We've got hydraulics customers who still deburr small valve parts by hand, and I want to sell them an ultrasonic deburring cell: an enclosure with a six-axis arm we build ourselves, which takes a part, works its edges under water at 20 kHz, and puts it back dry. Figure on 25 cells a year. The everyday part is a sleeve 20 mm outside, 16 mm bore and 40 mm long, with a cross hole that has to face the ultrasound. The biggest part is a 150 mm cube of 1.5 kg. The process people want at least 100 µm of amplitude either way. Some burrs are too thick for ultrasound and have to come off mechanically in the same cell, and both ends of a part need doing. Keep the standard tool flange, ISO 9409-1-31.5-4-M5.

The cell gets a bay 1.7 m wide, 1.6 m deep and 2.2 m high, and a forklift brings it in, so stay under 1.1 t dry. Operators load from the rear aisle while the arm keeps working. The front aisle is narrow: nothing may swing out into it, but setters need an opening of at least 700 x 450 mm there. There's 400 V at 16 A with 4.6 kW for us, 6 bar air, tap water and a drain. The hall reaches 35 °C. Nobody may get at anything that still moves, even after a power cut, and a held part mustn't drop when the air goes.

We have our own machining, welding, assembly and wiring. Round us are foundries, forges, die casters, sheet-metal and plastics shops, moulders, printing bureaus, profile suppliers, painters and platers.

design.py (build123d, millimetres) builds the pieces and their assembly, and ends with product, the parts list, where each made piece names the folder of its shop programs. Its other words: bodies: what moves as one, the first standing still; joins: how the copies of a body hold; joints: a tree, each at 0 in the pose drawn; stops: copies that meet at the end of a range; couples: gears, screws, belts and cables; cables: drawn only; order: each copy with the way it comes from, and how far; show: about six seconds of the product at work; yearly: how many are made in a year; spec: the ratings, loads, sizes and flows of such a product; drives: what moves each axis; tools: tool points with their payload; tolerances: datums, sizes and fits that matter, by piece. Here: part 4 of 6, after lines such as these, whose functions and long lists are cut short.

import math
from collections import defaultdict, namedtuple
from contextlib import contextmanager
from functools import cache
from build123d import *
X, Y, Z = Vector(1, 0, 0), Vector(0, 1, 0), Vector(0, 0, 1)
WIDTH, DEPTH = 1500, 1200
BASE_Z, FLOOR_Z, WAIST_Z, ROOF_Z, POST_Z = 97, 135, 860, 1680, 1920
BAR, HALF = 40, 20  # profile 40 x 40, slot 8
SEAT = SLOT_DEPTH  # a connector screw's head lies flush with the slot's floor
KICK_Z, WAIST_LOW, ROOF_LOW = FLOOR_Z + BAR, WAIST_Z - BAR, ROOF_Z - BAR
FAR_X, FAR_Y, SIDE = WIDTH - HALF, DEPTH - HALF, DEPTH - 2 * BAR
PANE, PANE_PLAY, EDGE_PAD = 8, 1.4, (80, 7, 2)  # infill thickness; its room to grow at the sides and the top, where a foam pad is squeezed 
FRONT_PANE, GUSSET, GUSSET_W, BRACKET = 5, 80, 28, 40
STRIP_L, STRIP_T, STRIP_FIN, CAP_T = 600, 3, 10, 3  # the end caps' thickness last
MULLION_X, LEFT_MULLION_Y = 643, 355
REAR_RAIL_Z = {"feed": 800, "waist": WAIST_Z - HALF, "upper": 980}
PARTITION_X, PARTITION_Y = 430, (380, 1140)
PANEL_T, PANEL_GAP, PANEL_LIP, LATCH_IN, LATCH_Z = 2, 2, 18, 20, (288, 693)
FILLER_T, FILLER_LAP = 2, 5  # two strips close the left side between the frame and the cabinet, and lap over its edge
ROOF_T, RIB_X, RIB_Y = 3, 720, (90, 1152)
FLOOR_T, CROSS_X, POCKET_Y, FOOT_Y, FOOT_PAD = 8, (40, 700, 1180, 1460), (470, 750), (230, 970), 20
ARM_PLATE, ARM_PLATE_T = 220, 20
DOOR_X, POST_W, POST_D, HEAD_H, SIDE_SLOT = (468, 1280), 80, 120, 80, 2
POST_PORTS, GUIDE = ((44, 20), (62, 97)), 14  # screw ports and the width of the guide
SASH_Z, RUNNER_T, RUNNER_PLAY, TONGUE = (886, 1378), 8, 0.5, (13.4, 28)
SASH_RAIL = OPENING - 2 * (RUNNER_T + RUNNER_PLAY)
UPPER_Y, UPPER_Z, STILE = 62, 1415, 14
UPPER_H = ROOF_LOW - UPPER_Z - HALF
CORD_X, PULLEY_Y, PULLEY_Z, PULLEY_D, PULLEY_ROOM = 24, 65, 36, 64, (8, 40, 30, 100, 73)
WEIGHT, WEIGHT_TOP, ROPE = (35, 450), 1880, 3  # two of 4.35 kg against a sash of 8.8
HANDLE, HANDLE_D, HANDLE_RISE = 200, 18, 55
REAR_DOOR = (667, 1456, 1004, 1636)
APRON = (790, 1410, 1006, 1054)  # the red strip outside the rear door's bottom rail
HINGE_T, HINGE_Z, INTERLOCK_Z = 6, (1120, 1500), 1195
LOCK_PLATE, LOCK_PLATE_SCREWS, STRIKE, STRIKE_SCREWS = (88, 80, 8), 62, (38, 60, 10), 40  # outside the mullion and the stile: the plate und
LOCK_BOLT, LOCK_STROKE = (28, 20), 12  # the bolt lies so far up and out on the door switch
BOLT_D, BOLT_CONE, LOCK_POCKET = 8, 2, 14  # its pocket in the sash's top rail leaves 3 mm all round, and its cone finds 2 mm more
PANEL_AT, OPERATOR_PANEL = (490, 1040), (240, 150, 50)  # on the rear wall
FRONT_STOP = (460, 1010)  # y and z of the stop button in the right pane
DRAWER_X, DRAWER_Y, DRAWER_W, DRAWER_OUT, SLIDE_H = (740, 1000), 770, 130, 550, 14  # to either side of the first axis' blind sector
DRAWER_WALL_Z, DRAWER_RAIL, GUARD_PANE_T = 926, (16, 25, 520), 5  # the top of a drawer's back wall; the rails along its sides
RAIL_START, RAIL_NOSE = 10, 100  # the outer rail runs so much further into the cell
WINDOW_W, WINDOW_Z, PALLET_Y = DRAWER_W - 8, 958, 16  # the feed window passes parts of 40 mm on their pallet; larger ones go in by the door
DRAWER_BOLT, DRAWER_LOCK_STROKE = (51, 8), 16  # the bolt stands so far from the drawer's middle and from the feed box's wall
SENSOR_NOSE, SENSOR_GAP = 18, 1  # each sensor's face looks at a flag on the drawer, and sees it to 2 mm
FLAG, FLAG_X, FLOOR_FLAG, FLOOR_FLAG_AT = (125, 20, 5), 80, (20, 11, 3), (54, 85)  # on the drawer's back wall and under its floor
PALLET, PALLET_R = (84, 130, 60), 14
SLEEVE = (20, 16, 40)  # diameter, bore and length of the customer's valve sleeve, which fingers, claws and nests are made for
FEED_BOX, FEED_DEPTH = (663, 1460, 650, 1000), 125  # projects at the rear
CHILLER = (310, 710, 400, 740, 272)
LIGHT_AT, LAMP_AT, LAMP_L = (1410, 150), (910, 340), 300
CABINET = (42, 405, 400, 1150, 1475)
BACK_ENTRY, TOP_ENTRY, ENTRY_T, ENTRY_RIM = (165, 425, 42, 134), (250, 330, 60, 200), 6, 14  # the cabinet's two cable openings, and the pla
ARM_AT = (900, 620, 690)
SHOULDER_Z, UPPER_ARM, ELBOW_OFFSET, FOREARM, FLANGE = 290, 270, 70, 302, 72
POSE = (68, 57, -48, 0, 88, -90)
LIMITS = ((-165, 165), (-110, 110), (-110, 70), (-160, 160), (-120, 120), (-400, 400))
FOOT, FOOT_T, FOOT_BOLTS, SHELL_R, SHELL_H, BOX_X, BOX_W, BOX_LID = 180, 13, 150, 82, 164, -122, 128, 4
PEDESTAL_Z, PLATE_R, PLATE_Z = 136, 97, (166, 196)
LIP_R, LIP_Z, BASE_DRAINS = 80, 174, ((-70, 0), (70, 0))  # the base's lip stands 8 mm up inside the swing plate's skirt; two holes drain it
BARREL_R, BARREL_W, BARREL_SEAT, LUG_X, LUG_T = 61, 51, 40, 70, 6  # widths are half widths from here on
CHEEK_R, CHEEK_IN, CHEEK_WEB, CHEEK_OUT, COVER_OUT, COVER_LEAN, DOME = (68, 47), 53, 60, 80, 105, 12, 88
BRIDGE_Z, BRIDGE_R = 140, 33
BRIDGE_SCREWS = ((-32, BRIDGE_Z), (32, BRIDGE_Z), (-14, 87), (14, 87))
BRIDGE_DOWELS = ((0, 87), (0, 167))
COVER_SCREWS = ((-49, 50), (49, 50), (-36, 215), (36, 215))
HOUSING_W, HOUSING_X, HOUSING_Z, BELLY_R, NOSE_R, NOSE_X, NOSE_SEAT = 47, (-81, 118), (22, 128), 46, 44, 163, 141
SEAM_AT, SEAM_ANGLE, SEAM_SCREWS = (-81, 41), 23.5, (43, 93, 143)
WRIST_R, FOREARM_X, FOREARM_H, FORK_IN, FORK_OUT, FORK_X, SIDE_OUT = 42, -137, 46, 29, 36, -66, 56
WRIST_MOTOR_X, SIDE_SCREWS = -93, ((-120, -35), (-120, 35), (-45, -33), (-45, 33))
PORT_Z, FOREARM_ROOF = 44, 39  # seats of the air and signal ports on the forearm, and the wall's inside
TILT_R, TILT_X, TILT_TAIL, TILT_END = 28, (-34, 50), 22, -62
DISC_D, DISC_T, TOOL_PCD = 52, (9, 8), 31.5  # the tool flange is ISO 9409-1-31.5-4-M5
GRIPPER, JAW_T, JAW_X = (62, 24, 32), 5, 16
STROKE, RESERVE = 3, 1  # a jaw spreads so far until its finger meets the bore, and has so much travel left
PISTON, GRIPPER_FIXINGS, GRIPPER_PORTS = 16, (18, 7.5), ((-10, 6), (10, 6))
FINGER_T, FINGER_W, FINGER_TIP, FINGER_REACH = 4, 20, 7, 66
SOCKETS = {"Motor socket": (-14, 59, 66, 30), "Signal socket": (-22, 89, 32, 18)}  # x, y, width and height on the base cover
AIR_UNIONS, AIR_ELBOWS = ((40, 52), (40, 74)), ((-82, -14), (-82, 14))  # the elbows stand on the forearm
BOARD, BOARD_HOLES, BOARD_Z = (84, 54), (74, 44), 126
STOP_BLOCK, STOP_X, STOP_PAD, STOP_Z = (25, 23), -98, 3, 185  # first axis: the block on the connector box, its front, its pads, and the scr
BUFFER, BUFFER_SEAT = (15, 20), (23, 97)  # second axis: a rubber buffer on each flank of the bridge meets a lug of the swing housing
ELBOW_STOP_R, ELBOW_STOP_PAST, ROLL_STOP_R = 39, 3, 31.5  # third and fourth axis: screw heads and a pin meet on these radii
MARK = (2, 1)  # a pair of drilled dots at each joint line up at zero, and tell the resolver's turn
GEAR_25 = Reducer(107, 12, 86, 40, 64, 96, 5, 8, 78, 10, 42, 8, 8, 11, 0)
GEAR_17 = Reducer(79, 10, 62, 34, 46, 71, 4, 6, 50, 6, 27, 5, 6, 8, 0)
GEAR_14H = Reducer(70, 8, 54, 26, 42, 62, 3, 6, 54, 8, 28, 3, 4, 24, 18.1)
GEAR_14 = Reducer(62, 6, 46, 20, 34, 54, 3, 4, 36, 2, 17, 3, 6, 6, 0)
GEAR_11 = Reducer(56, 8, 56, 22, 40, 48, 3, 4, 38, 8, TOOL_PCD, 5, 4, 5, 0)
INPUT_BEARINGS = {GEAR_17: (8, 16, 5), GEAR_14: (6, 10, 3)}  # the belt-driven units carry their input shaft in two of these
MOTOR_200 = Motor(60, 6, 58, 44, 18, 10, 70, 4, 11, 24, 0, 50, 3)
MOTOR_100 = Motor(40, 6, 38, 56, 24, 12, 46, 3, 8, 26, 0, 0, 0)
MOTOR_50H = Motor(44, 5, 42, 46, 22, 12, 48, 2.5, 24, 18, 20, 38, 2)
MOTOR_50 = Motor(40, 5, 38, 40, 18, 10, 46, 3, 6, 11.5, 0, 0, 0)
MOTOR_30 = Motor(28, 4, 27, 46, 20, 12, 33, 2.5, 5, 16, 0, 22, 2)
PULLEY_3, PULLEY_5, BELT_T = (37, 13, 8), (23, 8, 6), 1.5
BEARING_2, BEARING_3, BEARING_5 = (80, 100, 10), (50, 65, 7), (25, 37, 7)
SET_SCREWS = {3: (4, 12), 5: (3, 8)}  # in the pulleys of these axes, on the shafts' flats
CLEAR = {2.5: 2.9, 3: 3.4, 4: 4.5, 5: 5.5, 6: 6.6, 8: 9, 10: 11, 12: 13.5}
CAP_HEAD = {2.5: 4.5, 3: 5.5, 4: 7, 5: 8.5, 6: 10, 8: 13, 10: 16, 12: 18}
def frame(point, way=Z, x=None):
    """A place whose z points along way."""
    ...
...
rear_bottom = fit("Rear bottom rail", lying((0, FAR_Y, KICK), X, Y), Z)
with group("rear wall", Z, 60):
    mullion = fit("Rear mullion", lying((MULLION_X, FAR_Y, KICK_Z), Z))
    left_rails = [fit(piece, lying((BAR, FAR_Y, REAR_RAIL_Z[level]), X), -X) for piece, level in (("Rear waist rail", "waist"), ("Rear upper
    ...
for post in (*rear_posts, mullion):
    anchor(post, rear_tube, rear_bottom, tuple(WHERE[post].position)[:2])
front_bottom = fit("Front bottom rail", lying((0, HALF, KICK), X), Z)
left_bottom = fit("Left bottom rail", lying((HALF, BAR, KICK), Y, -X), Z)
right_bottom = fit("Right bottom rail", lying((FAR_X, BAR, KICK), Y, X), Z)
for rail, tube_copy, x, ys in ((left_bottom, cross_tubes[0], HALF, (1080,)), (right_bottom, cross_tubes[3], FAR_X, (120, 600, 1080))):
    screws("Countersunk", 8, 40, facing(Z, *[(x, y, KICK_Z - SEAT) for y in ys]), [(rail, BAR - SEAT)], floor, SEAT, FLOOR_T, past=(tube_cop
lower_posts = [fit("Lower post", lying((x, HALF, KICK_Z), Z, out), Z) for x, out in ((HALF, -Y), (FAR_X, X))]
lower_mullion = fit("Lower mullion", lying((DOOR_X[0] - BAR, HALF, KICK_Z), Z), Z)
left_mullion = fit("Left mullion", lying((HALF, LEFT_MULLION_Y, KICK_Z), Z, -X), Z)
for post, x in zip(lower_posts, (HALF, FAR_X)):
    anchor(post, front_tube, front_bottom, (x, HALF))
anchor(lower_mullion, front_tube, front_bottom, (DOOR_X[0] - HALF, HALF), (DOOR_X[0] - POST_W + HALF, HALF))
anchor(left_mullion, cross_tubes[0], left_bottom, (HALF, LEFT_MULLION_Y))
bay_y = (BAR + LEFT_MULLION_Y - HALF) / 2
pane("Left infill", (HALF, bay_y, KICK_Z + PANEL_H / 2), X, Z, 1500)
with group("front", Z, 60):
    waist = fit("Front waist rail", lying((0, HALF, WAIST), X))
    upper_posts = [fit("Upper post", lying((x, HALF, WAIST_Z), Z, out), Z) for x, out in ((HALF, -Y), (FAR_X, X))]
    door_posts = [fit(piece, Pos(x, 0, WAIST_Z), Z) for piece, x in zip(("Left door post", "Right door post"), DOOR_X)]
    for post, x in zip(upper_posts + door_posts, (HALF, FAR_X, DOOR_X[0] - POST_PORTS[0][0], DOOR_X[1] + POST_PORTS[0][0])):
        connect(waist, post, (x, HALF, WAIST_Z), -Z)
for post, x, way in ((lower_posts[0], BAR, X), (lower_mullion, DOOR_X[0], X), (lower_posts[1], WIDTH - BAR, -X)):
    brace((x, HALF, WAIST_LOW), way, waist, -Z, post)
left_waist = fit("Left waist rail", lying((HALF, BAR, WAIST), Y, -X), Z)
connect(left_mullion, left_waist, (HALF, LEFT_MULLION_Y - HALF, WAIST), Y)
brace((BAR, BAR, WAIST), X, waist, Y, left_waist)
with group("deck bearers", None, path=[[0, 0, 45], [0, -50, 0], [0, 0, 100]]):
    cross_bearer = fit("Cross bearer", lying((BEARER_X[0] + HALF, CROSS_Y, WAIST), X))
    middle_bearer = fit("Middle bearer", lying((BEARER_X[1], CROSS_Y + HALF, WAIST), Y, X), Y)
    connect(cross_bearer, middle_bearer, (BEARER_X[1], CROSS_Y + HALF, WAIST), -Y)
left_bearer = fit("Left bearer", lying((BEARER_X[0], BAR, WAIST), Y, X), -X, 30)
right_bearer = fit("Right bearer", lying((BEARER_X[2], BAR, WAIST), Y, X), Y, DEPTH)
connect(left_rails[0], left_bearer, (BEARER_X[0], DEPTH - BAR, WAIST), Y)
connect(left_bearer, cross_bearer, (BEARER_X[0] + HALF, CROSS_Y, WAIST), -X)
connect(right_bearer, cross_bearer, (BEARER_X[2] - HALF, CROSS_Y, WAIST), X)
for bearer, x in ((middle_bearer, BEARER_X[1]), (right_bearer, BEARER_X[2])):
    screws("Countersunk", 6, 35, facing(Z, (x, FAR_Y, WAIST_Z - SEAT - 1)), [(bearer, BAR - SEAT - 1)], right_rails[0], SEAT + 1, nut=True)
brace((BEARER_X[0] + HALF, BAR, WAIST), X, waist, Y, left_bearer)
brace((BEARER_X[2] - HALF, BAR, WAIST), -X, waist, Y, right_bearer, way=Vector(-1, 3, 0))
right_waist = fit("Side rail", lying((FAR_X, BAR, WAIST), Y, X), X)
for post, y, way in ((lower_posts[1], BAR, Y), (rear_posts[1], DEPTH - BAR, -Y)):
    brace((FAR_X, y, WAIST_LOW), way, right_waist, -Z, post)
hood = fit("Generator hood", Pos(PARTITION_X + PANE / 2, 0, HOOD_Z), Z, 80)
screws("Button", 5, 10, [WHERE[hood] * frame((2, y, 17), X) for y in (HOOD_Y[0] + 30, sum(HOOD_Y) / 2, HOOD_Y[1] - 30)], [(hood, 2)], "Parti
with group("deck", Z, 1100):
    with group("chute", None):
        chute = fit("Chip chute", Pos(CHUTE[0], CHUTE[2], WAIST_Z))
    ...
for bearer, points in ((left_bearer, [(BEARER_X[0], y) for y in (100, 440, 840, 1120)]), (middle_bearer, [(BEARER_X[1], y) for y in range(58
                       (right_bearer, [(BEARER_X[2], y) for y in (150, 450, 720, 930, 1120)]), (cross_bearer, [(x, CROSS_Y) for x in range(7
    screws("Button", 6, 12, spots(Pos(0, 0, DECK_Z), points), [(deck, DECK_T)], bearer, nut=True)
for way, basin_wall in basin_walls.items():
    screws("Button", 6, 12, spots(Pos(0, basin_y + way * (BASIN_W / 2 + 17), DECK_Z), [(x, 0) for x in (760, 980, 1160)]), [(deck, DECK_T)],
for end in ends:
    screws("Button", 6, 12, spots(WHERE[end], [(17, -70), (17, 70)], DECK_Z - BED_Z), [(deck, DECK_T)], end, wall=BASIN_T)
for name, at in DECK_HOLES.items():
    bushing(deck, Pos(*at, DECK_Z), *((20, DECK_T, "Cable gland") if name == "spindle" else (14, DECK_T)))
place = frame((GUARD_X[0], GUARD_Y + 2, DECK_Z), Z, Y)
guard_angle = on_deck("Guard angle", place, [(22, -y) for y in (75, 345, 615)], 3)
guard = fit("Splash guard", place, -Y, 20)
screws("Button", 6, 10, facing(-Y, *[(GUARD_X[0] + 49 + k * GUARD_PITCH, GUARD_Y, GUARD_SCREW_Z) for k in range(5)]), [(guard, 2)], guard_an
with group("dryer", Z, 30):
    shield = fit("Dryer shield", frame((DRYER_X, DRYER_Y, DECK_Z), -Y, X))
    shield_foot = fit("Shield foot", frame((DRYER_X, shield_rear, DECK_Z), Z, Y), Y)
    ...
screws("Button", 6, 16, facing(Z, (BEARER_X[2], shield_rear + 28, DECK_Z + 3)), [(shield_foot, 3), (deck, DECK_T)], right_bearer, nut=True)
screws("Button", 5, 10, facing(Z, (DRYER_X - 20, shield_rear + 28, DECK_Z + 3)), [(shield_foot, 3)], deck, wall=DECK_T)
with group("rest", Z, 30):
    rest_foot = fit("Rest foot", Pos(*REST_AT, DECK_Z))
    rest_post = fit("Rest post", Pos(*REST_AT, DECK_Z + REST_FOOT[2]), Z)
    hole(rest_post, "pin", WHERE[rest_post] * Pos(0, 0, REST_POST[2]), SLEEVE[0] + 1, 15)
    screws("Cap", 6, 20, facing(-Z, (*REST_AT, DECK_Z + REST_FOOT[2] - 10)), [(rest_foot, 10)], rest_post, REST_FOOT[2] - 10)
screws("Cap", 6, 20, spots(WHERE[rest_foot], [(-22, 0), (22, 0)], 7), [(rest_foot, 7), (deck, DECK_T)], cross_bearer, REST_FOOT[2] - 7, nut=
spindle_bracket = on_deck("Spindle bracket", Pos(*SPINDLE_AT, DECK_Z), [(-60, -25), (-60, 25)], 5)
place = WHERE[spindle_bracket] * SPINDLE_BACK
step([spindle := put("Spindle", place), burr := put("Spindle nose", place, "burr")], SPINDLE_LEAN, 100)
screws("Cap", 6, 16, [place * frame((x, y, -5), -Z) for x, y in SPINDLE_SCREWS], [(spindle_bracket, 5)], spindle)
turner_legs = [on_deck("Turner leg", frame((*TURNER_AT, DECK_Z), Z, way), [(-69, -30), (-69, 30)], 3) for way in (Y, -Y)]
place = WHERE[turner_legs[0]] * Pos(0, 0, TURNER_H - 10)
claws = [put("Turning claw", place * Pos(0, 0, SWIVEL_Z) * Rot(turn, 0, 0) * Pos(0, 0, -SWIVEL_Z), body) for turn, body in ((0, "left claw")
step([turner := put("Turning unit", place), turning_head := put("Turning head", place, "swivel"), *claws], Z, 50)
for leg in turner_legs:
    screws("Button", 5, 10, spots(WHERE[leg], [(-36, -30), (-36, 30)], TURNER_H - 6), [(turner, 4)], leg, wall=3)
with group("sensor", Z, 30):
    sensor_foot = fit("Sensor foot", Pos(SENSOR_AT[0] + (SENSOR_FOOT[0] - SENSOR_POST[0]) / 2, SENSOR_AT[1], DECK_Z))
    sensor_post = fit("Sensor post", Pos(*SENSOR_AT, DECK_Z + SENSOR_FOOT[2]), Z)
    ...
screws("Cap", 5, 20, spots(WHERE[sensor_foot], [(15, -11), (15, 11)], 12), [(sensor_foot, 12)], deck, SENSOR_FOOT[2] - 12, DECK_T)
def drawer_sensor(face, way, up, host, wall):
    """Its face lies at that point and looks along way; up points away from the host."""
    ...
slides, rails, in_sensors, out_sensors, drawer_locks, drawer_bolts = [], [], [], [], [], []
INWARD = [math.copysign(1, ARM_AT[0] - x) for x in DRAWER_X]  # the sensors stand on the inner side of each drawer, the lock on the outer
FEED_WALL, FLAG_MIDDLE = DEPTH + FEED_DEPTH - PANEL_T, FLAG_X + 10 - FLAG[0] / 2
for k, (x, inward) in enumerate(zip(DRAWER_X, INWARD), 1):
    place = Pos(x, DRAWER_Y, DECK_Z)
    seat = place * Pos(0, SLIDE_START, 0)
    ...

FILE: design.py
with group("feed box", Y, 150):
    feed_x = (FEED_BOX[0] + FEED_BOX[1]) / 2
    feed_box = fit("Feed box", frame((feed_x, DEPTH, FEED_BOX[3]), Y, -X))
    join("weld", feed_box, *[fit("Feed box lid", Pos(feed_x, DEPTH, z), way, 20) for z, way in ((FEED_BOX[3] - PANEL_T, Z), (FEED_BOX[2], -Z))])
    for k, (x, inward) in enumerate(zip(DRAWER_X, INWARD), 1):
        out_sensors.append(drawer_sensor((x + inward * FLAG_X, FEED_WALL - 6, DRAWER_WALL_Z + SENSOR_GAP), -Z, -Y, feed_box, PANEL_T))
        place = frame((x - inward * DRAWER_BOLT[0], FEED_WALL, DRAWER_Z - 2), -Y, X)
        drawer_locks.append(put("Drawer lock", place))
        drawer_bolts.append(put("Drawer bolt", place, f"drawer bolt {k}"))
        step([drawer_locks[-1], drawer_bolts[-1]], -Y, 20)
        screws("Cap", 5, 16, spots(place, BOLT_LOCK_SCREWS, 10), [(drawer_locks[-1], 10)], feed_box, 20, PANEL_T)
for post, x in ((mullion, MULLION_X), (rear_posts[1], FAR_X)):
    screws("Button", 6, 12, facing(Y, *[(x, DEPTH + PANEL_T, z) for z in (FEED_BOX[2] + 40, FEED_BOX[3] - 70)]), [(feed_box, PANEL_T)], post, nut=True)

# ================================================================ The build: arm
# Every screw of the arm goes in with medium thread locker; those of the reducers are class 12.9.

L0 = Pos(ARM_AT) * Rot(0, 0, -90)
L1 = L0 * Rot(0, 0, POSE[0])

SHOULDER = L1 * Pos(0, 0, SHOULDER_Z)
L2 = SHOULDER * Rot(0, POSE[1], 0)
L3 = L2 * Pos(0, 0, UPPER_ARM) * Rot(0, POSE[2], 0)
L4 = L3 * Pos(FOREARM, 0, ELBOW_OFFSET) * Rot(POSE[3], 0, 0)
L5 = L4 * Rot(0, POSE[4], 0)
L6 = L5 * Pos(FLANGE, 0, 0) * Rot(POSE[5], 0, 0)
TOOL = L6 * frame((0, 0, 0), X, Y)
LINKS = ("frame", "turret", "lower arm", "elbow housing", "forearm", "wrist", "flange")
GEARS = {1: ("25", GEAR_25), 2: ("25", GEAR_25), 3: ("17", GEAR_17), 4: ("14H", GEAR_14H), 5: ("14", GEAR_14), 6: ("11", GEAR_11)}
MOTORS = {1: ("200W", MOTOR_200), 2: ("200W", MOTOR_200), 3: ("100W", MOTOR_100), 4: ("50WH", MOTOR_50H), 5: ("50W", MOTOR_50), 6: ("30W", MOTOR_30)}
SOCKET_TURN = {1: 180, 2: 270, 3: 270, 4: 270, 5: 90, 6: 180}  # where each motor's sockets point
DRIVE = defaultdict(dict)  # the copies of each axis' drive


def reducer(axis, fixed, moving, way=None, travel=0):
    (size, gear), parts = GEARS[axis], DRIVE[axis]
    for part, place, body in (("Circular spline", fixed, LINKS[axis - 1]), ("Output bearing", fixed, LINKS[axis - 1]), ("Output seal", fixed, LINKS[axis - 1]),
                              ("Flexspline", moving, LINKS[axis]), ("Wave generator", fixed, f"input {axis}")):
        parts[part] = put(f"{part} {size}", place, body)
    seats = ((fixed * Pos(0, 0, -gear.spigot_l), LINKS[axis - 1]), (moving * Pos(0, 0, cup(gear)[1]), LINKS[axis])) if gear in INPUT_BEARINGS else ()
    step([parts[p] for p in ("Circular spline", "Output bearing", "Output seal", "Flexspline", "Wave generator")] + [put(f"Input bearing {size}", *seat) for seat in seats], way, travel)


def motor(axis, place, rotor_body, way, travel):
    size, parts = MOTORS[axis][0], DRIVE[axis]
    for part in ("Stator", "Brake", "Resolver", "Rotor"):
        parts[part] = put(f"{part} {size}", place * Rot(0, 0, SOCKET_TURN[axis] * (part == "Resolver")), rotor_body if part == "Rotor" else LINKS[axis - 1])
    step([parts[p] for p in ("Stator", "Brake", "Resolver", "Rotor")], way, travel)


def inline_drive(axis, fixed, moving, host, motor_screw, flange_screw):
    """The motor's pilot centres it on the reducer, and a set screw holds the wave generator on the shaft's flat.
    Motor and reducer are joined aside, go into the host motor first, and are screwed down from the output side."""
    gear, servo, parts, out = GEARS[axis][1], MOTORS[axis][1], DRIVE[axis], way_of(fixed)
    with group(f"drive {axis}", out, 110):
        reducer(axis, fixed, moving)
        seat = fixed * Pos(0, 0, -gear.spigot_l)
        motor(axis, seat, f"input {axis}", -out, servo.shaft_l + 2)
        screws("Cap", servo.screw, motor_screw, spots(seat * frame((0, 0, -servo.flange), -Z, X), circle_of(servo.pcd, 4, 45)), [(parts["Stator"], servo.flange)], parts["Circular spline"])
        d, hub, z = max(3, servo.screw), gear.shaft / 2 + 3, (servo.pilot_l + 0.5 - gear.spigot_l) / 2
        hole(parts["Circular spline"], "drill", fixed * frame((gear.spigot / 2, 0, z), X), CLEAR[d], gear.spigot / 2 - hub)
        tap(parts["Wave generator"], fixed * frame((hub, 0, z), X), d, 3, 3.5)
        fit(f"Set screw M{d}x3", fixed * frame((hub - 0.5, 0, z), X), way_of(fixed, X), gear.spigot / 2, f"input {axis}")
    ring_t = gear.height - 7 - gear.flange if gear.body == gear.d else 0
    through = [(parts["Output bearing"], ring_t)] * bool(ring_t) + [(parts["Circular spline"], gear.flange)]
    screws("Cap", gear.screw, flange_screw, spots(fixed, circle_of(gear.pcd, gear.count), gear.flange + ring_t), through, host, 4 * bool(ring_t))


def output_screws(axis, moving, link, wall, length, sink=0):
    gear = GEARS[axis][1]
    screws("Cap", gear.out_screw, length, spots(moving, circle_of(gear.out_pcd, gear.out_count, 45), gear.height + wall), [(link, wall)], DRIVE[axis]["Flexspline"], sink)


def belt_reducer(axis, fixed, moving, host, length):
    """The reducer passes the cheek from outside, and its flange is screwed to it."""
    gear = GEARS[axis][1]
    reducer(axis, fixed, moving, -way_of(fixed), 60)
    screws("Cap", gear.screw, length, spots(fixed * Rot(180, 0, 0), circle_of(gear.pcd, gear.count, 45 if gear.count == 4 else 30)), [(DRIVE[axis]["Circular spline"], gear.flange)], host, wall=7)


def belt_motor(axis, place, host, length):
    """The motor slides 0.5 mm either way on its screws, which sets the belt's tension."""
    servo, washers = MOTORS[axis][1], spots(place, circle_of(MOTORS[axis][1].pcd, 4, 45))
    motor(axis, place, f"rotor {axis}", way_of(place), 110)
    step([put("Washer M3", at, BODY_OF[host]) for at in washers], way_of(place), 5)
    for at in washers:
        hole(DRIVE[axis]["Stator"], "drill", at, 4.5, servo.flange)
        tap(host, at * Pos(0, 0, -servo.flange), servo.screw, length - servo.flange, 7)
    step([put(f"Cap screw M{servo.screw}x{length}", at * Pos(0, 0, 0.5), BODY_OF[host]) for at in washers], way_of(place), length + 2)


def belt(axis, pulley):
    """Equal pulleys on the motor's shaft and on the reducer's input, flush with the ends of both."""
    parts, servo = DRIVE[axis], MOTORS[axis][1]
    first = WHERE[parts["Rotor"]] * Pos(0, 0, servo.shaft_l - pulley[1])
    out, shaft = way_of(first), WHERE[parts["Wave generator"]]
    second = frame(shaft.position + out * (first.position - shaft.position).dot(out), out, way_of(shaft, X))
    for key, place, on in (("Motor pulley", first, "Rotor"), ("Input pulley", second, "Wave generator")):
        parts[key] = fit(f"Pulley axis {axis}", place, out, 20, BODY_OF[parts[on]])
        (d, length), flat = SET_SCREWS[axis], pulley[2] / 2 - 0.5
        tap(parts[key], place * frame((pulley[0] / 2, 0, pulley[1] / 2), X), d, length, pulley[0] / 2 - flat)
        fit(f"Set screw M{d}x{length}", place * frame((flat + length, 0, pulley[1] / 2), X), way_of(place, X), length + 5, BODY_OF[parts[on]])
    parts["Belt"] = fit(f"Belt axis {axis}", frame(first.position, out, second.position - first.position), body=LINKS[axis - 1], in_place="wound")  # endless, it goes on with the second pulley


def bearing(axis, place, host):
    """The far side's ball bearing; its outer ring is pressed into the host."""
    inner_body = LINKS[axis] if BODY_OF[host] == LINKS[axis - 1] else LINKS[axis - 1]
    rings = put(f"Outer ring axis {axis}", place, BODY_OF[host]), put(f"Inner ring axis {axis}", place, inner_body)
    step(rings, way_of(place), 15)
    join("press", rings[0], host)
    return rings[1]


def link_earth(axis, host, place, wall, spot=0):
    """The link's earth wire ends on a screw of its own, on a bare face of the link; the lug points along the y of place."""
    if spot:
        hole(host, "sink", place * Pos(0, 0, spot), 11, spot)
    lug = fit("Link earth lug", place, way_of(place), 5, BODY_OF[host])
    screws("Button", 4, 6, [place * Pos(0, 0, 1)], [(lug, 1)], host, wall=wall)
    DRIVE[axis]["Earth lug"] = lug


def marks(*dots):
    for copy, place, at, way in dots:
        hole(copy, "pin", place * frame(at, way), *MARK)


def dowel(piece, place, d, into, deep, wall=0):
    """A pin that is pressed so deep into the face at place; its hole is blind, or goes through a wall."""
    hole(into, "ream" if wall else "ream blind", place, d, wall or deep + 1)
    join("press", fit(piece, place * Pos(0, 0, -deep), way_of(place), deep + 10, BODY_OF[into]), into)


base_dowels = spots(L0, [(0, -78), (0, 78)])
for place in base_dowels:
    dowel("Dowel", place, 6, arm_plate, 11, ARM_PLATE_T)

with group("arm", Z, 1000):
    base = fit("Arm base", L0)
    for place in base_dowels:
        hole(base, "ream blind", place * Rot(180, 0, 0), 6, 6)
    link_earth(1, base, L0 * frame((-54.5, 0, 94), -X, Y), 6.5, 1)
    for place in spots(L0, BASE_DRAINS):
        hole(base, "drill", place * Rot(180, 0, 0), 6, 10)
        hole(arm_plate, "drill", place, 8, ARM_PLATE_T)
    place = L0 * Pos(STOP_X - STOP_BLOCK[0] / 2, 0, SHELL_H)
    with group("stop block", Z, 10):
        stop_block = fit("Stop block", place)
        for way in (-Y, Y):
            pad = place * frame(way * (STOP_BLOCK[0] / 2) + Z * (STOP_BLOCK[1] - 6), way, X)
            join("glue", fit("Stop pad", pad, way_of(pad), 5), stop_block)
    screws("Countersunk", 5, 30, spots(place, [(3, -6), (3, 6)], STOP_BLOCK[1]), [(stop_block, STOP_BLOCK[1])], base, wall=8)
    with group("base cover", -way_of(L0, X), 40):
        back = L0 * frame((BOX_X, 0, 0), -X, -Y)
        base_cover = fit("Base cover", back)
        inside = back * frame((0, BOARD_Z, 0), -Z, -X)
        for place in spots(inside, corners(*BOARD_HOLES)):
            hole(base_cover, "drill", place, 4.2, BOX_LID)
        standoffs = [put("Standoff", place) for place in spots(inside, corners(*BOARD_HOLES), -BOX_LID)]
        step(standoffs, way_of(back), 12)
        join("press", base_cover, *standoffs)
        board = fit("Resolver board", inside * Pos(0, 0, 10 - BOX_LID), way_of(inside), 10)
        for place in spots(WHERE[board], corners(*BOARD_HOLES), 1.6):
            hole(board, "drill", place, 3.2, 1.6)
        step([put("Cap screw M3x6", place) for place in spots(WHERE[board], corners(*BOARD_HOLES), 1.6)], way_of(inside), 8)
        battery = fit("Battery", inside * Pos(0, 22 - BOARD_Z, 0), way_of(inside), 10)
        screws("Cap", 3, 6, spots(WHERE[battery], [(-31, 0), (31, 0)], 3), [(battery, 3)], base_cover, wall=BOX_LID)
        for piece, (x, y, w, h) in SOCKETS.items():
            plug = fit(piece, back * Pos(x, y, BOX_LID), way_of(back), 16)
            screws("Cap", 3, 6, spots(WHERE[plug], [(-w / 2 - 5, 0), (w / 2 + 5, 0)], 3), [(plug, 3)], base_cover, wall=BOX_LID)
        for place in spots(back, AIR_UNIONS, BOX_LID):
            hole(base_cover, "drill", place, 10.5, BOX_LID)
            fit("Bulkhead union", place, way_of(back), 18)
            fit("Bulkhead nut", place * Pos(0, 0, -BOX_LID - 3), -way_of(back), 14)
    screws("Button", 4, 10, spots(back, [(x, y) for x in (-57.5, 57.5) for y in (25, SHELL_H - 25)], BOX_LID), [(base_cover, BOX_LID)], base)

    inline_drive(1, L0 * Pos(0, 0, PEDESTAL_Z), L1 * Pos(0, 0, PEDESTAL_Z), base, 12, 20)
    swing_plate = fit("Swing plate", L1, Z, 30, "turret")
    place = L1 * frame((PLATE_R - 1.5, 0, STOP_Z), X)
    hole(swing_plate, "sink", place * Pos(0, 0, 1.5), 14, 1.5)
    tap(swing_plate, place, 8, 12)
    fit("Cap screw M8x12", place, way_of(place), 14, "turret")
    output_screws(1, L1 * Pos(0, 0, PEDESTAL_Z), swing_plate, PLATE_HUB, 20, PLATE_Z[1] - J1_OUT - PLATE_HUB)
    turret_dowels = spots(SHOULDER, [(-LUG_X, 0), (LUG_X, 0)], STAND)
    for place in turret_dowels:
        dowel("Dowel", place, 6, swing_plate, 11)
    link_earth(2, swing_plate, L1 * Pos(-28, 27, PLATE_Z[1]) * Rot(0, 0, 90), PLATE_Z[1] - PLATE_UNDER)
    swing_housing = fit("Swing housing", SHOULDER, Z, 30, "turret")
    hole(swing_housing, "ream blind", turret_dowels[1] * Rot(180, 0, 0), 6, 6)
    for place in spots(SHOULDER, corners(2 * LUG_X, 44), STAND + LUG_T + 26):
        hole(swing_housing, "sink", place, 13, 26)
    screws("Cap", 6, 16, spots(SHOULDER, corners(2 * LUG_X, 44), STAND + LUG_T), [(swing_housing, LUG_T)], swing_plate, wall=PLATE_Z[1] - PLATE_UNDER, travel=36)
    shoulder_ring = bearing(2, SHOULDER * frame((0, BARREL_W - BEARING_2[2], 0), Y), swing_housing)
    mount = frame((0, -BARREL_SEAT, 0), -Y, X)
    inline_drive(2, SHOULDER * mount, L2 * mount, swing_housing, 12, 20)

    side_b = way_of(L2, Y)
    lower_arm = fit("Lower arm", L2, -side_b, 140, "lower arm")
    output_screws(2, L2 * mount, lower_arm, DOME + J2_OUT, 16)
    for way in (-X, X):
        place = L2 * frame(way * BUFFER_SEAT[0] + Z * BUFFER_SEAT[1], way)
        hole(lower_arm, "sink", place * Pos(0, 0, 1), BUFFER[0] + 1, 1)
        screw_in("Rubber buffer", place, lower_arm, 5, 5, BUFFER_SEAT[0] - 15)
    bridge_dowels = [L2 * frame((x, CHEEK_IN, z), Y) for x, z in BRIDGE_DOWELS]
    for place in bridge_dowels:
        dowel("Bridge dowel", place, 4, lower_arm, 7)
    mount = frame((0, -CHEEK_WEB - GEAR_17.flange, 0), Y, X)
    belt_reducer(3, L2 * Pos(0, 0, UPPER_ARM) * mount, L3 * mount, lower_arm, 16)
    belt_motor(3, L2 * frame((0, -CHEEK_WEB - MOTOR_100.flange, BRIDGE_Z), -Y, X), lower_arm, 12)
    belt(3, PULLEY_3)
    housing = fit("Elbow housing", L3, side_b, 110, "elbow housing")
    output_screws(3, L3 * mount, housing, J3_WALL, 16)
    elbow_ring = bearing(3, L3 * frame((0, HOUSING_W - BEARING_3[2], 0), Y), housing)
    link_earth(4, housing, L3 * Pos(HOUSING_EARTH), 0, 1)
    place = L3 * frame((0, HOUSING_W, ELBOW_STOP_R), Y)
    screw_in("Cap screw M5x8", place, housing, 5, 8, BEARING_3[2] + 4)
    with group("cable side", side_b, 20):
        arm_plate_b = fit("Lower arm plate", L2, body="lower arm")
        for limit in LIMITS[2]:
            angle = limit + math.copysign(ELBOW_STOP_PAST + 2 * math.degrees(math.asin(CAP_HEAD[5] / 2 / ELBOW_STOP_R)), limit)
            screw_in("Cap screw M5x8", L2 * Pos(0, 0, UPPER_ARM) * Rot(0, angle, 0) * frame((0, CHEEK_IN, ELBOW_STOP_R), -Y), arm_plate_b, 5, 8, CHEEK_WEB - CHEEK_IN)
    for place in bridge_dowels:
        hole(arm_plate_b, "ream", place * Rot(180, 0, 0), 4, CHEEK_WEB - CHEEK_IN)
    join("glue", arm_plate_b, shoulder_ring, elbow_ring)
    link_earth(3, arm_plate_b, L2 * frame((24, CHEEK_WEB - 0.5, 180), Y, X), CHEEK_WEB - CHEEK_IN - 0.5, 0.5)
    screws("Cap", 5, 16, [L2 * frame((x, CHEEK_WEB - 1.5, z), Y) for x, z in BRIDGE_SCREWS], [(arm_plate_b, CHEEK_WEB - 1.5 - CHEEK_IN)], lower_arm, 1.5)
    for host, turn in ((arm_plate_b, 0), (lower_arm, 180)):
        place = L2 * Rot(0, 0, turn)
        lid = fit("Lower arm cover", place, way_of(place, Y), 30, "lower arm")
        screws("Cap", 4, 16, [place * frame((x, CHEEK_OUT + 8, z), Y) for x, z in COVER_SCREWS], [(lid, 8)], host, COVER_OUT - CHEEK_OUT - 8)

    mount = frame((NOSE_SEAT - FOREARM, 0, 0), X, Y)
    inline_drive(4, L3 * Pos(FOREARM, 0, ELBOW_OFFSET) * mount, L4 * mount, housing, 10, 14)
    screw_in("Set screw M5x16", L3 * frame((NOSE_X - 5, 0, ELBOW_OFFSET - NOSE_R), -Z), housing, 5, 16, NOSE_R - GEAR_14H.d / 2 - 1)
    ahead, side_b = way_of(L4, X), way_of(L4, Y)
    with group("forearm", ahead, 125):
        forearm = fit("Wrist body", L4, body="forearm")
        join("glue", fit("Cable tube", L4 * frame((J4_OUT + J4_WALL, 0, 0), -X), -ahead, 12, "forearm"), forearm)
        dowel("Flange pin", L4 * frame((FOREARM_X, 0, ROLL_STOP_R), -X), 5, forearm, 9)
        for x, y in AIR_ELBOWS:
            place = L4 * frame((x, y, FOREARM_ROOF), Z, -X)
            hole(forearm, "sink", L4 * Pos(x, y, PORT_Z + 3), 17, 3)
            hole(forearm, "drill", L4 * Pos(x, y, PORT_Z), 10.5, PORT_Z - FOREARM_ROOF)
            fit("Bulkhead elbow", place, body="forearm", path=[xyz(way_of(place) * -23), xyz(side_b * 60)])
            fit("Bulkhead nut", L4 * Pos(x, y, PORT_Z), way_of(place), 18, "forearm")
        link_earth(5, forearm, L4 * frame((-42, FORK_OUT, -16), Y, -Z), FORK_OUT - FORK_IN)
    output_screws(4, L4 * mount, forearm, J4_WALL, 12)
    join("snap", fit("Blanking plug", L4 * frame((FORK_X, 0, 0), X), ahead, 10, "forearm"), forearm)
    belt_motor(5, L4 * frame((WRIST_MOTOR_X, -FORK_OUT - MOTOR_50.flange, 0), -Y, X), forearm, 10)
    with group("wrist", ahead, 90):
        tilt = fit("Tilt housing", L5, body="wrist")
        wrist_ring = bearing(5, L5 * frame((0, TILT_R - BEARING_5[2], 0), Y), tilt)
    mount = frame((0, -FORK_OUT - GEAR_14.flange, 0), Y, X)
    belt_reducer(5, L4 * mount, L5 * mount, forearm, 12)
    output_screws(5, L5 * mount, tilt, J5_WALL, 10)
    stub = fit("Wrist stub", L4 * frame((0, FORK_OUT, 0), Y, X), side_b, 20, "forearm")
    join("glue", stub, wrist_ring)
    screws("Cap", 3, 8, spots(WHERE[stub], circle_of(38, 3), 3), [(stub, 3)], forearm, wall=FORK_OUT - FORK_IN)
    belt(5, PULLEY_5)
    for turn in (0, 180):
        place = L4 * Rot(turn, 0, 0)
        lid = fit("Wrist cover", place, way_of(place, Y), 25, "forearm")
        for points, wall in ((SIDE_SCREWS[:2], 0), (SIDE_SCREWS[2:], FORK_OUT - FORK_IN)):
            screws("Cap", 3, 12, [place * frame((x, FORK_OUT + 6, z), Y) for x, z in points], [(lid, 6)], forearm, SIDE_OUT - FORK_OUT - 6, wall)
    hole(forearm, "sink", L4 * Pos(-100, 0, PORT_Z + 3), 21, 3)
    screw_in("User socket", L4 * Pos(-100, 0, PORT_Z), forearm, 10, 4, PORT_Z - FOREARM_ROOF)

    mount = frame((TILT_X[1] - FLANGE, 0, 0), X, Y)
    inline_drive(6, L5 * Pos(FLANGE, 0, 0) * mount, L6 * mount, tilt, 8, 20)
    lid = fit("Tilt cover", L5, -way_of(L5, X), 30, "wrist")
    screws("Cap", 3, 16, [L5 * frame((TILT_X[0] - 10, y, 0), -X) for y in (-22.5, 22.5)], [(lid, 10)], tilt, TILT_X[0] - TILT_END - 10)
    lid = fit("Housing cover", L3, way_of(L3, Z), 100, "elbow housing")
    for way in (-Y, Y):
        screws("Button", 3, 8, [L3 * SEAM * frame((x, way.Y * (HOUSING_W + 3), -6), way) for x in SEAM_SCREWS], [(lid, 3)], housing, wall=5)

    down = way_of(TOOL)
    place = TOOL * Pos(TOOL_PCD / 2, 0, 0)
    with group("tool disc", down, 15):  # its pin clocks it on the flange, and the gripper disc on it
        tool_disc = fit("Tool disc", TOOL, body="flange")
        hole(tool_disc, "ream", place * Pos(0, 0, DISC_T[0]), 5, DISC_T[0])
        join("press", fit("Flange pin", place * Pos(0, 0, -5), down, 20, "flange"), tool_disc)
    hole(DRIVE[6]["Flexspline"], "ream blind", place, 5, 6)
    screws("Cap", 5, 10, spots(TOOL, circle_of(TOOL_PCD, 4, 45), 3.5), [(tool_disc, 3.5)], DRIVE[6]["Flexspline"], DISC_T[0] - 3.5, 9.1)
    with group("gripper", down, 20):
        hand = TOOL * Pos(0, 0, sum(DISC_T))
        step([gripper := put("Gripper", hand, "flange"), *(jaws := [put("Gripper jaw", hand * Rot(0, 0, turn), body) for turn, body in ((0, "left jaw"), (180, "right jaw"))])], None, 0)
        (x, y), gripper_disc = GRIPPER_FIXINGS, fit("Gripper disc", TOOL * Pos(0, 0, DISC_T[0]), -down, 10, "flange")
        hole(gripper_disc, "ream", place * Pos(0, 0, sum(DISC_T)), 5, DISC_T[1])
        for pin in (hand * frame((way * x, -way * y, 0), -Z) for way in (-1, 1)):
            hole(gripper_disc, "ream", pin * Pos(0, 0, DISC_T[1]), 3, DISC_T[1])
            dowel("Gripper dowel", pin, 3, gripper, 4)
        screws("Cap", 4, 8, [hand * frame((way * x, way * y, -3.5), -Z) for way in (-1, 1)], [(gripper_disc, 3.5)], gripper, DISC_T[1] - 3.5)
    screws("Cap", 4, 16, spots(hand, [(0, -20), (0, 20)]), [(gripper_disc, DISC_T[1])], tool_disc, wall=DISC_T[0])
    for x, z in GRIPPER_PORTS:
        screw_in("Air fitting", hand * frame((x, GRIPPER[1] / 2, z), Y), gripper, 5, 4)
    fingers = []
    for jaw in jaws:
        place = WHERE[jaw] * frame((GRIPPER[0] / 2 + STROKE + JAW_T + FINGER_T, 0, JAW_X), -X, Z)
        fingers.append(fit("Finger", place, -way_of(place), 20, BODY_OF[jaw]))
        screws("Countersunk", 3, 8, spots(place * Rot(180, 0, 0), circle_of(11, 4)), [(fingers[-1], FINGER_T)], jaw, wall=JAW_T)
marks((base, L0, (SHELL_R, 0, SHELL_H - 8), X), (swing_plate, L1, (PLATE_R, 0, PLATE_Z[0] + 6), X),
      (swing_housing, SHOULDER, (-BARREL_R, -45, 0), -X), (lower_arm, L2, (-CHEEK_R[0] - 0.7, -58, 0), -X),
      (lower_arm, L2, (CHEEK_R[1] + 0.7, -57, UPPER_ARM), X), (housing, L3, (BELLY_R - 0.8, -36, 0), X),
      (housing, L3, (NOSE_X - 5, 0, ELBOW_OFFSET + NOSE_R), Z), (forearm, L4, (-120, 0, FOREARM_H + 0.6), Z),
      (forearm, L4, (WRIST_R + 0.3, -32.5, 0), X), (tilt, L5, (TILT_X[1] - 5, -TILT_R, 0), -Y),
      (tilt, L5, (TILT_X[1] - 5, 0, TILT_R), Z), (tool_disc, L6, (DISC_T[0] / 2, 0, DISC_D / 2), Z))
for head in spots(L0, corners(FOOT_BOLTS, FOOT_BOLTS), FOOT_T):
    outward = math.copysign(1, head.position.X - ARM_AT[0])
    screws("Cap", 10, 30, [head], [(base, FOOT_T)], arm_plate, 4, ARM_PLATE_T,
           path=[[0, 0, 35], [45 * outward, 0, 0], [0, ARM_AT[1] + FOOT / 2 - head.position.Y, 0], [1000 * outward, 0, 0]])
FINGER_DIP, CROSS_HOLE = 13, 9  # the fingers reach so far into the sleeve; its cross hole lies so far from its other end
TOOL_POINT = point(hand, 0, 0, JAW_X + FINGER_REACH - FINGER_DIP + SLEEVE[2] - CROSS_HOLE)

# ================================================================ The build: drawers

for k, (x, inward, rail, drawer_bolt) in enumerate(zip(DRAWER_X, INWARD, rails, drawer_bolts), 1):
    body, place = f"drawer {k}", Pos(x, DRAWER_Y, DRAWER_Z)
    with group(body, Y, DRAWER_OUT + RAIL_NOSE + 30, aside={drawer_bolt: [0, 0, -DRAWER_LOCK_STROKE]}):
        drawer = fit("Drawer", frame(place.position, Z, Y), body=body)
        join("weld", drawer, fit("Floor flag", place * frame((inward * FLOOR_FLAG_AT[0], FLOOR_FLAG_AT[1], 0), Y, X), -Z, 10, body))  # TIG
        for piece, way, nose in (("Drawer rail", inward, 0), ("Long drawer rail", -inward, RAIL_NOSE)):
            seat = place * frame((way * DRAWER_BOLT[0], RAIL_START, 3 + DRAWER_RAIL[1] / 2), Y, -X)
            side_rail = fit(piece, seat * Pos(0, 0, -nose), X * way, 30, body)
            screws("Countersunk", 4, 10, [seat * frame((0, -DRAWER_RAIL[1] / 2 - 3, z), -Y) for z in (30, DRAWER_RAIL[2] / 2, DRAWER_RAIL[2] - 30)], [(drawer, 3)], side_rail)
    hole(side_rail, "pin", frame((x - inward * DRAWER_BOLT[0], FEED_WALL - DRAWER_BOLT[1] - DRAWER_OUT, DRAWER_Z + 3), -Z), BOLT_D + 1, DRAWER_LOCK_STROKE - 3)
    hole(drawer, "drill", Pos(x - inward * DRAWER_BOLT[0], FEED_WALL - DRAWER_BOLT[1], DRAWER_Z + 3), BOLT_D + 1, 3)
    screws("Button", 5, 8, spots(place, [(0, 200), (0, 250)], 3), [(drawer, 3)], rail, wall=6.3)
    wall_flag = fit("Drawer flag", frame((x + inward * FLAG_MIDDLE, DRAWER_Y, DRAWER_WALL_Z - inward * FLAG[1] / 2 - FLAG[1] / 2), -Y, X * inward), Z, 30, body)
    guard_pane = fit("Drawer guard", frame((x, DRAWER_Y + 3, GUARD_PANE_Z), Y, -X), Z, 30, body)
    screws("Button", 4, 12, spots(WHERE[guard_pane], [(-25, FLAG[1] / 2), (25, FLAG[1] / 2)], GUARD_PANE_T), [(guard_pane, GUARD_PANE_T), (drawer, 3)], wall_flag, wall=FLAG[2])
    screw_in("Drawer knob", place * frame((0, DRAWER_L + 3, 38), Y), drawer, 6, 8, 3)
    pallet = fit("Pallet", place * Pos(0, PALLET_Y, 3), Z, 50, body)
    screws("Cap", 5, 20, spots(WHERE[pallet], [(-33, 44), (33, 84)], 12), [(pallet, 12)], drawer, PALLET[2] - 12, 3)

# ================================================================ The build: cabinet, door, windows and roof

CABINET_AT, FILLER_AT = Pos(CABINET[0], CABINET[2], FLOOR_Z), frame((BAR, 0, 0), X, Y)
filler = fit("Upright filler", FILLER_AT, X, 20)
screws("Button", 6, 10, spots(FILLER_AT, [(LEFT_MULLION_Y, z) for z in range(230, 1600, 330)], FILLER_T), [(filler, FILLER_T)], left_mullion, nut=True)
with group("cabinet", Z, 1600):
    cabinet = fit("Cabinet", CABINET_AT)
    bushing(cabinet, CABINET_AT * Pos(*MAINS_AT, 2), 20, 2, "Cord grip", [[-CABINET_D, 0, 0]])
    entries = []
    for piece, place, (x0, x1, y0, y1), turn in (("Back cable entry", CABINET_AT * frame((CABINET_D - 2 - ENTRY_T, 0, 0), X, Y), BACK_ENTRY, 180), ("Top cable entry", CABINET_AT * Pos(0, 0, CABINET_H), TOP_ENTRY, 0)):
        middle = place * Pos((x0 + x1) / 2, (y0 + y1) / 2, ENTRY_T / 2) * Rot(turn, 0, 0)
        way_in = [xyz(way_of(middle) * 100), [0, 0, 100], xyz(way_of(middle) * 320)]
        entries.append(fit(piece, place, path=way_in))
        screws("Button", 4, 12, spots(middle, corners(x1 - x0 + ENTRY_RIM, y1 - y0 + ENTRY_RIM), ENTRY_T / 2), [(entries[-1], ENTRY_T)], cabinet, wall=2, path=way_in)
screws("Button", 8, 10, spots(CABINET_AT, [(x, y) for x in (80, 280) for y in (200, 620)], 2), [(cabinet, 2)], floor, wall=FLOOR_T, travel=120)
hole(floor, "drill", CABINET_AT * Pos(*MAINS_AT, 0), 22, FLOOR_T)
with group("switchgear", -X, 420):
    place = CABINET_AT * frame((CABINET_D - 2 - PLATE_STAND, CABINET_W - 40, 150), -X, -Y)
    mounting_plate = fit("Mounting plate", place)
    for piece, (_, row, x) in [*DEVICES.items()][::-1]:
        for shift in (60, 0) if piece == "Contactor" else (0,):
            join("clamp", fit(piece, place * Pos(x + shift, DIN_Z[row] - 150, 3), Y, x + shift + 100), mounting_plate)
screws("Cap", 6, 12, [CABINET_AT * frame((CABINET_D - 5 - PLATE_STAND, y, z), -X) for y, z in PLATE_STUDS], [(mounting_plate, 3)], cabinet, travel=400)
fan = fit("Filter fan", CABINET_AT * frame((FAN_AT[0], 0, FAN_AT[1]), -Y, X), -Y, 60)
screws("Button", 4, 16, spots(WHERE[fan], [(-66, -66), (66, 66)], 9), [(fan, 9)], cabinet, 3, 2)
with group("cabinet door", None, path=[[0, 0, 25], [-80, 0, 0]]):
    cabinet_door = fit("Cabinet door", CABINET_AT, body="cabinet door")
    for piece, y in (("Stop button", 120), ("Main switch", 260)):  # each in the standard panel hole of 22.5
        place = CABINET_AT * frame((-22, y, 1200), -X)
        hole(cabinet_door, "drill", place, 22.5, 4)
        fit(piece, place, -X, 42, "cabinet door")
        fit("Panel nut", place * Pos(0, 0, -10), X, 38, "cabinet door")

door_x = sum(DOOR_X) / 2
transom = fit("Transom", lying((DOOR_X[0], UPPER_Y, UPPER_Z), X), Z)
for x, turn in zip(DOOR_X, (0, 180)):
    fit("Upper stile", Pos(x, UPPER_Y, UPPER_Z + HALF) * Rot(0, 0, turn), Z)
pane("Upper pane", (door_x, UPPER_Y, UPPER_Z + HALF + UPPER_H / 2), -Y, Z, 250)
lintel = fit("Door tie", lying((DOOR_X[0], UPPER_Y, TOP), X), Z)
for post, x, out in zip(door_posts, DOOR_X, (-X, X)):
    for rail, z in ((transom, UPPER_Z), (lintel, TOP)):
        screws("Cap", 8, 25, facing(out, Vector(x, UPPER_Y, z) + out * 6), [(post, 6)], rail, access=(POST_W - 6, 4))

with group("sash", Z, 1100):
    rail_x = DOOR_X[0] + RUNNER_T + RUNNER_PLAY
    sash_rails = [fit("Sash rail", lying((rail_x, HALF, SASH_Z[0]), X), body="door")]
    pane("Sash pane", (door_x, HALF, sum(SASH_Z) / 2), -Y, Z, 20, "door")
    sash_rails.append(fit("Sash rail", lying((rail_x, HALF, SASH_Z[1]), X), Z, 20, "door"))
    fit("Sash seal", frame((rail_x, HALF, SASH_Z[0] - HALF), X, -Y), X, SASH_RAIL, "door")
    for rail, x, z, way in ((sash_rails[0], rail_x + SASH_RAIL, SASH_Z[0] + HALF, -X), (sash_rails[1], rail_x, SASH_Z[1] - HALF, X)):
        join("glue", fit("Glazing gasket", frame((x, HALF - PANE / 2, z), way, -Y), -Y, 20, "door"), rail)
    runners = []
    for x, out in ((rail_x, -X), (rail_x + SASH_RAIL, X)):
        runners.append(fit("Sash runner", frame((x, HALF, sum(SASH_Z) / 2), out, Z), out, 20, "door"))
        for rail, z in zip(sash_rails, SASH_Z):
            screws("Countersunk", 8, 25, facing(out, Vector(x, HALF, z) + out * RUNNER_T), [(runners[-1], RUNNER_T)], rail)
        # The rope comes down behind the tongue, passes through it, and ends in a stop sleeve in the pocket
        eye = WHERE[runners[-1]] * Pos(20 - TONGUE_L / 2, 0, RUNNER_T + CORD_X + RUNNER_PLAY - 3)
        hole(runners[-1], "drill", eye * frame((0, TONGUE[0] / 2, 0), Y), 3.5, TONGUE[0])
        hole(runners[-1], "pin", eye * Pos(0, 0, TONGUE[1] - CORD_X - RUNNER_PLAY + 3), 8, 12)
        fit("Rope stop", eye * frame((0, -2.4, 0), Y), out, 12, "door")
    actuator = fit("Door actuator", frame((rail_x, HALF + 11.5, 1330), X, Z), X, 20, "door")
    screws("Cap", 4, 12, spots(WHERE[actuator], [(-17, 0), (17, 0)], 4), [(actuator, 4)], runners[0], 10, RUNNER_T)
handle = fit("Bow handle", frame((door_x, 0, SASH_Z[0]), -Y, X), -Y, 20, "door")
screws("Cap", 6, 20, spots(WHERE[handle], [(-HANDLE / 2, 0), (HANDLE / 2, 0)], 12), [(handle, 12)], sash_rails[0], 22, nut=True)
place = frame((DOOR_X[0], 56, SASH_Z[1] - LOCK_BOLT[0]), X, Y)
step([switch := put("Door switch", place), bolt := put("Lock bolt", place, "lock bolt")], Y, 80)
screws("Cap", 4, 16, spots(place, [(0, -10), (16, -10)], 10), [(switch, 10)], door_posts[0], 4, 6, path=[[40, 0, 0], [0, 100, 0], [0, 0, 700]])
hole(sash_rails[1], "pin", frame((DOOR_X[0] + LOCK_BOLT[1], BAR, SASH_Z[1]), Y), LOCK_POCKET, 6)
weights, heads = [], []
for name, x, out in zip(("Left", "Right"), DOOR_X, (-X, X)):
    body = f"{name.lower()} weight"
    weights.append(fit("Counterweight", Pos(x + out.X * CORD_X, PULLEY_Y + PULLEY_D / 2, WEIGHT_TOP), Z, 480, body))
    screw_in("Rope terminal", WHERE[weights[-1]], weights[-1], 6, 10)
    with group(f"{name.lower()} head", Z, 20):
        heads.append(fit(f"{name} pulley head", Pos(x, 0, POST_Z)))
        axle = frame((x, PULLEY_Y, POST_Z + PULLEY_Z), out)
        hole(heads[-1], "ream blind", axle * Rot(180, 0, 0), 8, 54)
        fit("Rope pulley", axle * Pos(0, 0, CORD_X), -Z, 75)
        join("press", fit("Pulley axle", axle * Pos(0, 0, SIDE_SLOT + 0.5), -out, 55), heads[-1])
tie = fit("Door tie", lying((DOOR_X[0], HALF, POST_Z + HALF), X), Z)
for head, post, x, out in zip(heads, door_posts, DOOR_X, (-X, X)):
    screws("Cap", 8, 25, facing(out, Vector(x, HALF, POST_Z + HALF) + out * 8), [(head, 8)], tie, POST_W - 8)
    screws("Cap", 8, 90, facing(Z, *[(x + out.X * u, y, POST_Z + HEAD_H - 9) for u, y in POST_PORTS]), [(head, HEAD_H - 9)], post, 9)

window_z = (WAIST_Z + ROOF_LOW) / 2
pane("Left pane", (HALF, bay_y, window_z), X, Z, 820)
pane("Right pane", (FAR_X, DEPTH / 2, window_z), X, Z, 820)
place = frame((FAR_X + PANE / 2, *FRONT_STOP), X)
hole("Right pane-1", "drill", place, 22.5, PANE)
front_stop = fit("Stop button", place, X, 42)
fit("Panel nut", place * Pos(0, 0, -PANE - 6), -X, 34)
front_panes = []
for piece, left, right, posts in (("Bay pane", BAR, DOOR_X[0] - POST_W, (upper_posts[0], door_posts[0])), ("Corner pane", DOOR_X[1] + POST_W, WIDTH - BAR, (door_posts[1], upper_posts[1]))):
    for post, x, way in zip(posts, (left, right), (X, -X)):
        up = Z * way.X
        strip = fit("Glazing strip", frame(Vector(x, HALF, window_z) - up * (STRIP_L / 2), up, way), way, 20)
        screws("Button", 6, 12, [WHERE[strip] * frame((STRIP_T, 0, z), X) for z in (50, STRIP_L / 2, STRIP_L - 50)], [(strip, STRIP_T)], post, nut=True)
    front_panes.append(fit(piece, frame((left, HALF + GUSSET_W / 2 + FRONT_PANE, WAIST_Z), -Y, X), Z, 820))
roof_rails = [fit(piece, lying((x, HALF, TOP), X), Z) for piece, x in (("Left roof rail", 0), ("Right roof rail", DOOR_X[1] + POST_W))]
rear_top = fit("Rear roof rail", lying((0, FAR_Y, TOP), X), Z)
top_rails = [fit(piece, lying((x, BAR, TOP), Y, out), Z) for piece, x, out in (("Left top rail", HALF, -X), ("Side rail", FAR_X, X))]
for rail, post in (*zip(roof_rails, upper_posts), *[(rear_top, post) for post in (*rear_posts, mullion)], (top_rails[0], left_mullion)):
    connect(rail, post, (*tuple(WHERE[post].position)[:2], ROOF_LOW), Z)
filler = fit("Top filler", FILLER_AT, Z, 80)
screws("Button", 6, 10, spots(FILLER_AT, [(y, TOP) for y in (420, 750, 1080)], FILLER_T), [(filler, FILLER_T)], top_rails[0], nut=True)
for front_rail, top_rail, x, way in zip(roof_rails, top_rails, (BAR, WIDTH - BAR), (X, -X)):
    brace((x, BAR, TOP), way, front_rail, Y, top_rail, way=Z)
    brace((x, DEPTH - BAR, TOP), way, rear_top, -Y, top_rail, way=Z)
roof_bearer = fit("Roof bearer", lying((PARTITION_X, PARTITION_Y[0] - HALF, TOP), Y, X), Z)  # it carries the chiller, and ties the partition to the rear wall
screws("Countersunk", 6, 35, facing(Z, *[(PARTITION_X, y, ROOF_Z - SEAT - 1) for y in (PARTITION_Y[0] + 60, PARTITION_Y[1] - 60)]), [(roof_bearer, BAR - SEAT - 1)], partition_rails[1], SEAT + 1, nut=True)
brace((PARTITION_X - HALF, DEPTH - BAR, TOP), -X, rear_top, -Y, roof_bearer, way=Z)
for glass, top_rail, posts in zip(front_panes, roof_rails, (((upper_posts[0], BAR, X), (door_posts[0], DOOR_X[0] - POST_W, -X)), ((door_posts[1], DOOR_X[1] + POST_W, X),))):
    gussets = []
    for post, x, way in posts:
        for rail, z, up in ((waist, WAIST_Z, Z), (top_rail, ROOF_LOW, -Z)):
            gussets.append((brace((x, HALF, z), way, rail, up, post, "Gusset", -Y), Vector(x, HALF + GUSSET_W / 2 + FRONT_PANE, z) + (way + up) * 15))
            fit("Gusset cap", WHERE[gussets[-1][0]], way + up, 10)
    for gusset, at in gussets:
        screws("Button", 5, 12, facing(Y, at), [(glass, FRONT_PANE)], gusset, travel=90, clear=7)

x0, x1, z0, z1 = REAR_DOOR
with group("rear door", Y, 60):
    stiles = [fit("Rear door stile", lying((x0 + HALF, FAR_Y, z0), Z), body="rear door")]
    door_rails = [fit("Rear door rail", lying((x0 + BAR, FAR_Y, z), X, Y), X, 20, "rear door") for z in (z0 + HALF, z1 - HALF)]
    pane("Rear door pane", ((x0 + x1) / 2, FAR_Y, (z0 + z1) / 2), Y, X, 740, "rear door")
    stiles.append(fit("Rear door stile", lying((x1 - HALF, FAR_Y, z0), Z, Y), X, 20, "rear door"))
    for stile, x, way in ((stiles[0], x0 + BAR, -X), (stiles[1], x1 - BAR, X)):
        for rail, z in ((door_rails[0], z0 + HALF), (door_rails[1], z1 - HALF)):
            connect(stile, rail, (x, FAR_Y, z), way)
    armature = fit("Armature", frame((x0 + HALF, DEPTH - BAR, INTERLOCK_Z), -Y, X), -Y, 20, "rear door")
    screws("Countersunk", 6, 16, [WHERE[armature] * Pos(0, 0, ARMATURE_T)], [(armature, ARMATURE_T)], stiles[0], nut=True)
    apron = fit("Rear door apron", frame((APRON[1], DEPTH, APRON[2]), Y, -X), Y, 20, "rear door")
    screws("Button", 6, 12, facing(Y, *[(x, DEPTH + PANEL_T, z0 + HALF) for x in (APRON[0] + 30, sum(APRON[:2]) / 2, APRON[1] - 30)]), [(apron, PANEL_T)], door_rails[0], nut=True)
HINGE_AT = (x1 + 2, DEPTH + HINGE_T)
for z in HINGE_Z:
    place = Pos(*HINGE_AT, z)
    step(leaves := [put("Hinge post leaf", place), put("Hinge door leaf", place, "rear door")], Y, 20)
    for leaf, host, x in zip(leaves, (rear_posts[1], stiles[1]), (22, -22)):
        screws("Button", 6, 12, [place * frame((x, -3.5, h), Y) for h in (-16, 16)], [(leaf, HINGE_T - 3.5)], host, 3.5, nut=True)
place = frame((x0 + HALF, DEPTH, (z0 + z1) / 2), Y)
hammer_nut(stiles[0], place)
fit("Drawer knob", place, Y, 10, "rear door")
interlock = fit("Interlock", frame((MULLION_X, DEPTH - BAR, INTERLOCK_Z), -Y, X), -Y, 20)
screws("Cap", 6, 20, [WHERE[interlock] * Pos(0, 0, 10)], [(interlock, 10)], mullion, 14, nut=True, travel=60)
# The rear door's lock lies outside, where a key can release it without power; its bolt shoots over the strike, with 2 mm of room
lock_plate = fit("Lock plate", frame((MULLION_X + HALF, DEPTH, INTERLOCK_Z), Y, X), Y, 20)
screws("Button", 6, 16, spots(WHERE[lock_plate], [(-HALF, way * LOCK_PLATE_SCREWS / 2) for way in (-1, 1)], LOCK_PLATE[2]), [(lock_plate, LOCK_PLATE[2])], mullion, nut=True)
strike = fit("Lock strike", frame((x0 + HALF, DEPTH, INTERLOCK_Z), Y, X), Y, 20, "rear door")
screws("Cap", 6, 20, spots(WHERE[strike], [(0, way * STRIKE_SCREWS / 2) for way in (-1, 1)], STRIKE[2]), [(strike, STRIKE[2])], stiles[0], nut=True)

place = WHERE[lock_plate] * frame((0, 0, LOCK_PLATE[2]), Z, -Y)
step([rear_lock := put("Rear door lock", place), rear_bolt := put("Rear door bolt", place, "rear door bolt")], Y, 20)
screws("Cap", 5, 16, spots(place, BOLT_LOCK_SCREWS, 10), [(rear_lock, 10)], lock_plate, 20, LOCK_PLATE[2])
PANEL_CABLE = (545, 1060)
bushing("Rear upper infill-1", frame((PANEL_CABLE[0], FAR_Y + PANE / 2, PANEL_CABLE[1]), Y), 20, PANE)
operator_panel = fit("Operator panel", frame((PANEL_AT[0], DEPTH, PANEL_AT[1]), Y, -X), Y, 20)
screws("Cap", 6, 20, facing(Y, *[(PANEL_AT[0] + x, DEPTH + 12, REAR_RAIL_Z["upper"]) for x in (-109, 109)]), [(operator_panel, 12)], left_rails[1], OPERATOR_PANEL[2] - 12, nut=True)
stop_box(WHERE[operator_panel] * Pos(-80, 15, OPERATOR_PANEL[2]), operator_panel)

with group("roof", Z, 350):
    roof = fit("Roof", Pos(0, 0, ROOF_Z))
    join("weld", fit("Roof rib", frame((RIB_X, RIB_Y[0], ROOF_Z), -Z, -X), -Z, 20), roof)  # spot welds
    CHILLER_AT = Pos(CHILLER[0], CHILLER[2], ROOF_Z + ROOF_T)
    step([chiller := put("Chiller", CHILLER_AT), *[put(f"Chiller {part}", CHILLER_AT) for part in ("core", "gauge", "display")]], Z, 20)
    screws("Button", 6, 10, [CHILLER_AT * frame((CHILLER_W / 2 + x, CHILLER_D / 2 + y, -ROOF_T), -Z) for x, y in corners(320, 260)], [(roof, ROOF_T)], chiller, wall=8)
    place = Pos(*LIGHT_AT, ROOF_Z + ROOF_T)
    step([light := put("Light foot", place), *[put(piece, place * Pos(0, 0, LIGHT_FOOT + k * LENS_H)) for k, piece in enumerate(("Green lens", "Amber lens", "Red lens", "Light cap"))]], Z, 20)
    screws("Button", 4, 8, [place * frame((x, 0, -ROOF_T), -Z) for x in (-16, 16)], [(roof, ROOF_T)], light)
    lamp = fit("Lamp", Pos(*LAMP_AT, ROOF_Z), -Z, 20)
    screws("Button", 5, 10, spots(WHERE[lamp], [(30 - LAMP_L / 2, 0), (LAMP_L / 2 - 30, 0)], ROOF_T), [(roof, ROOF_T)], lamp)
    hole(roof, "drill", place, 8, ROOF_T)  # for the light's cable
    for x, d in ((20, 14), (70, 20), (110, 20)):
        bushing(roof, CHILLER_AT * Pos(x, -90, 0), d, ROOF_T)
for rail, points in ((top_rails[0], [(HALF, y) for y in (120, 600, 1080)]), (top_rails[1], [(FAR_X, y) for y in (120, 600, 1080)]),
                     (rear_top, [(x, FAR_Y) for x in (350, 750, 1150)]), (lintel, [(x, UPPER_Y) for x in (600, 1150)]), (roof_bearer, [(PARTITION_X, y) for y in (800, 1040)])):
    screws("Button", 6, 12, spots(Pos(0, 0, ROOF_Z + ROOF_T), points), [(roof, ROOF_T)], rail, nut=True)

join("glue", fit("Deck seal", WHERE[deck], in_place="poured"), deck)
for rail, ways in ((front_bottom, (-X, X)), (waist, (-X, X)), (roof_rails[0], (-X,)), (roof_rails[1], (X,)), (rear_bottom, (-X, X)), (rear_top, (-X, X))):
    for way in ways:
        _, y, z = WHERE[rail].position
        join("press", fit("End cap", frame((WIDTH * (way.X > 0), y, z), way, Y), way, 10), rail)
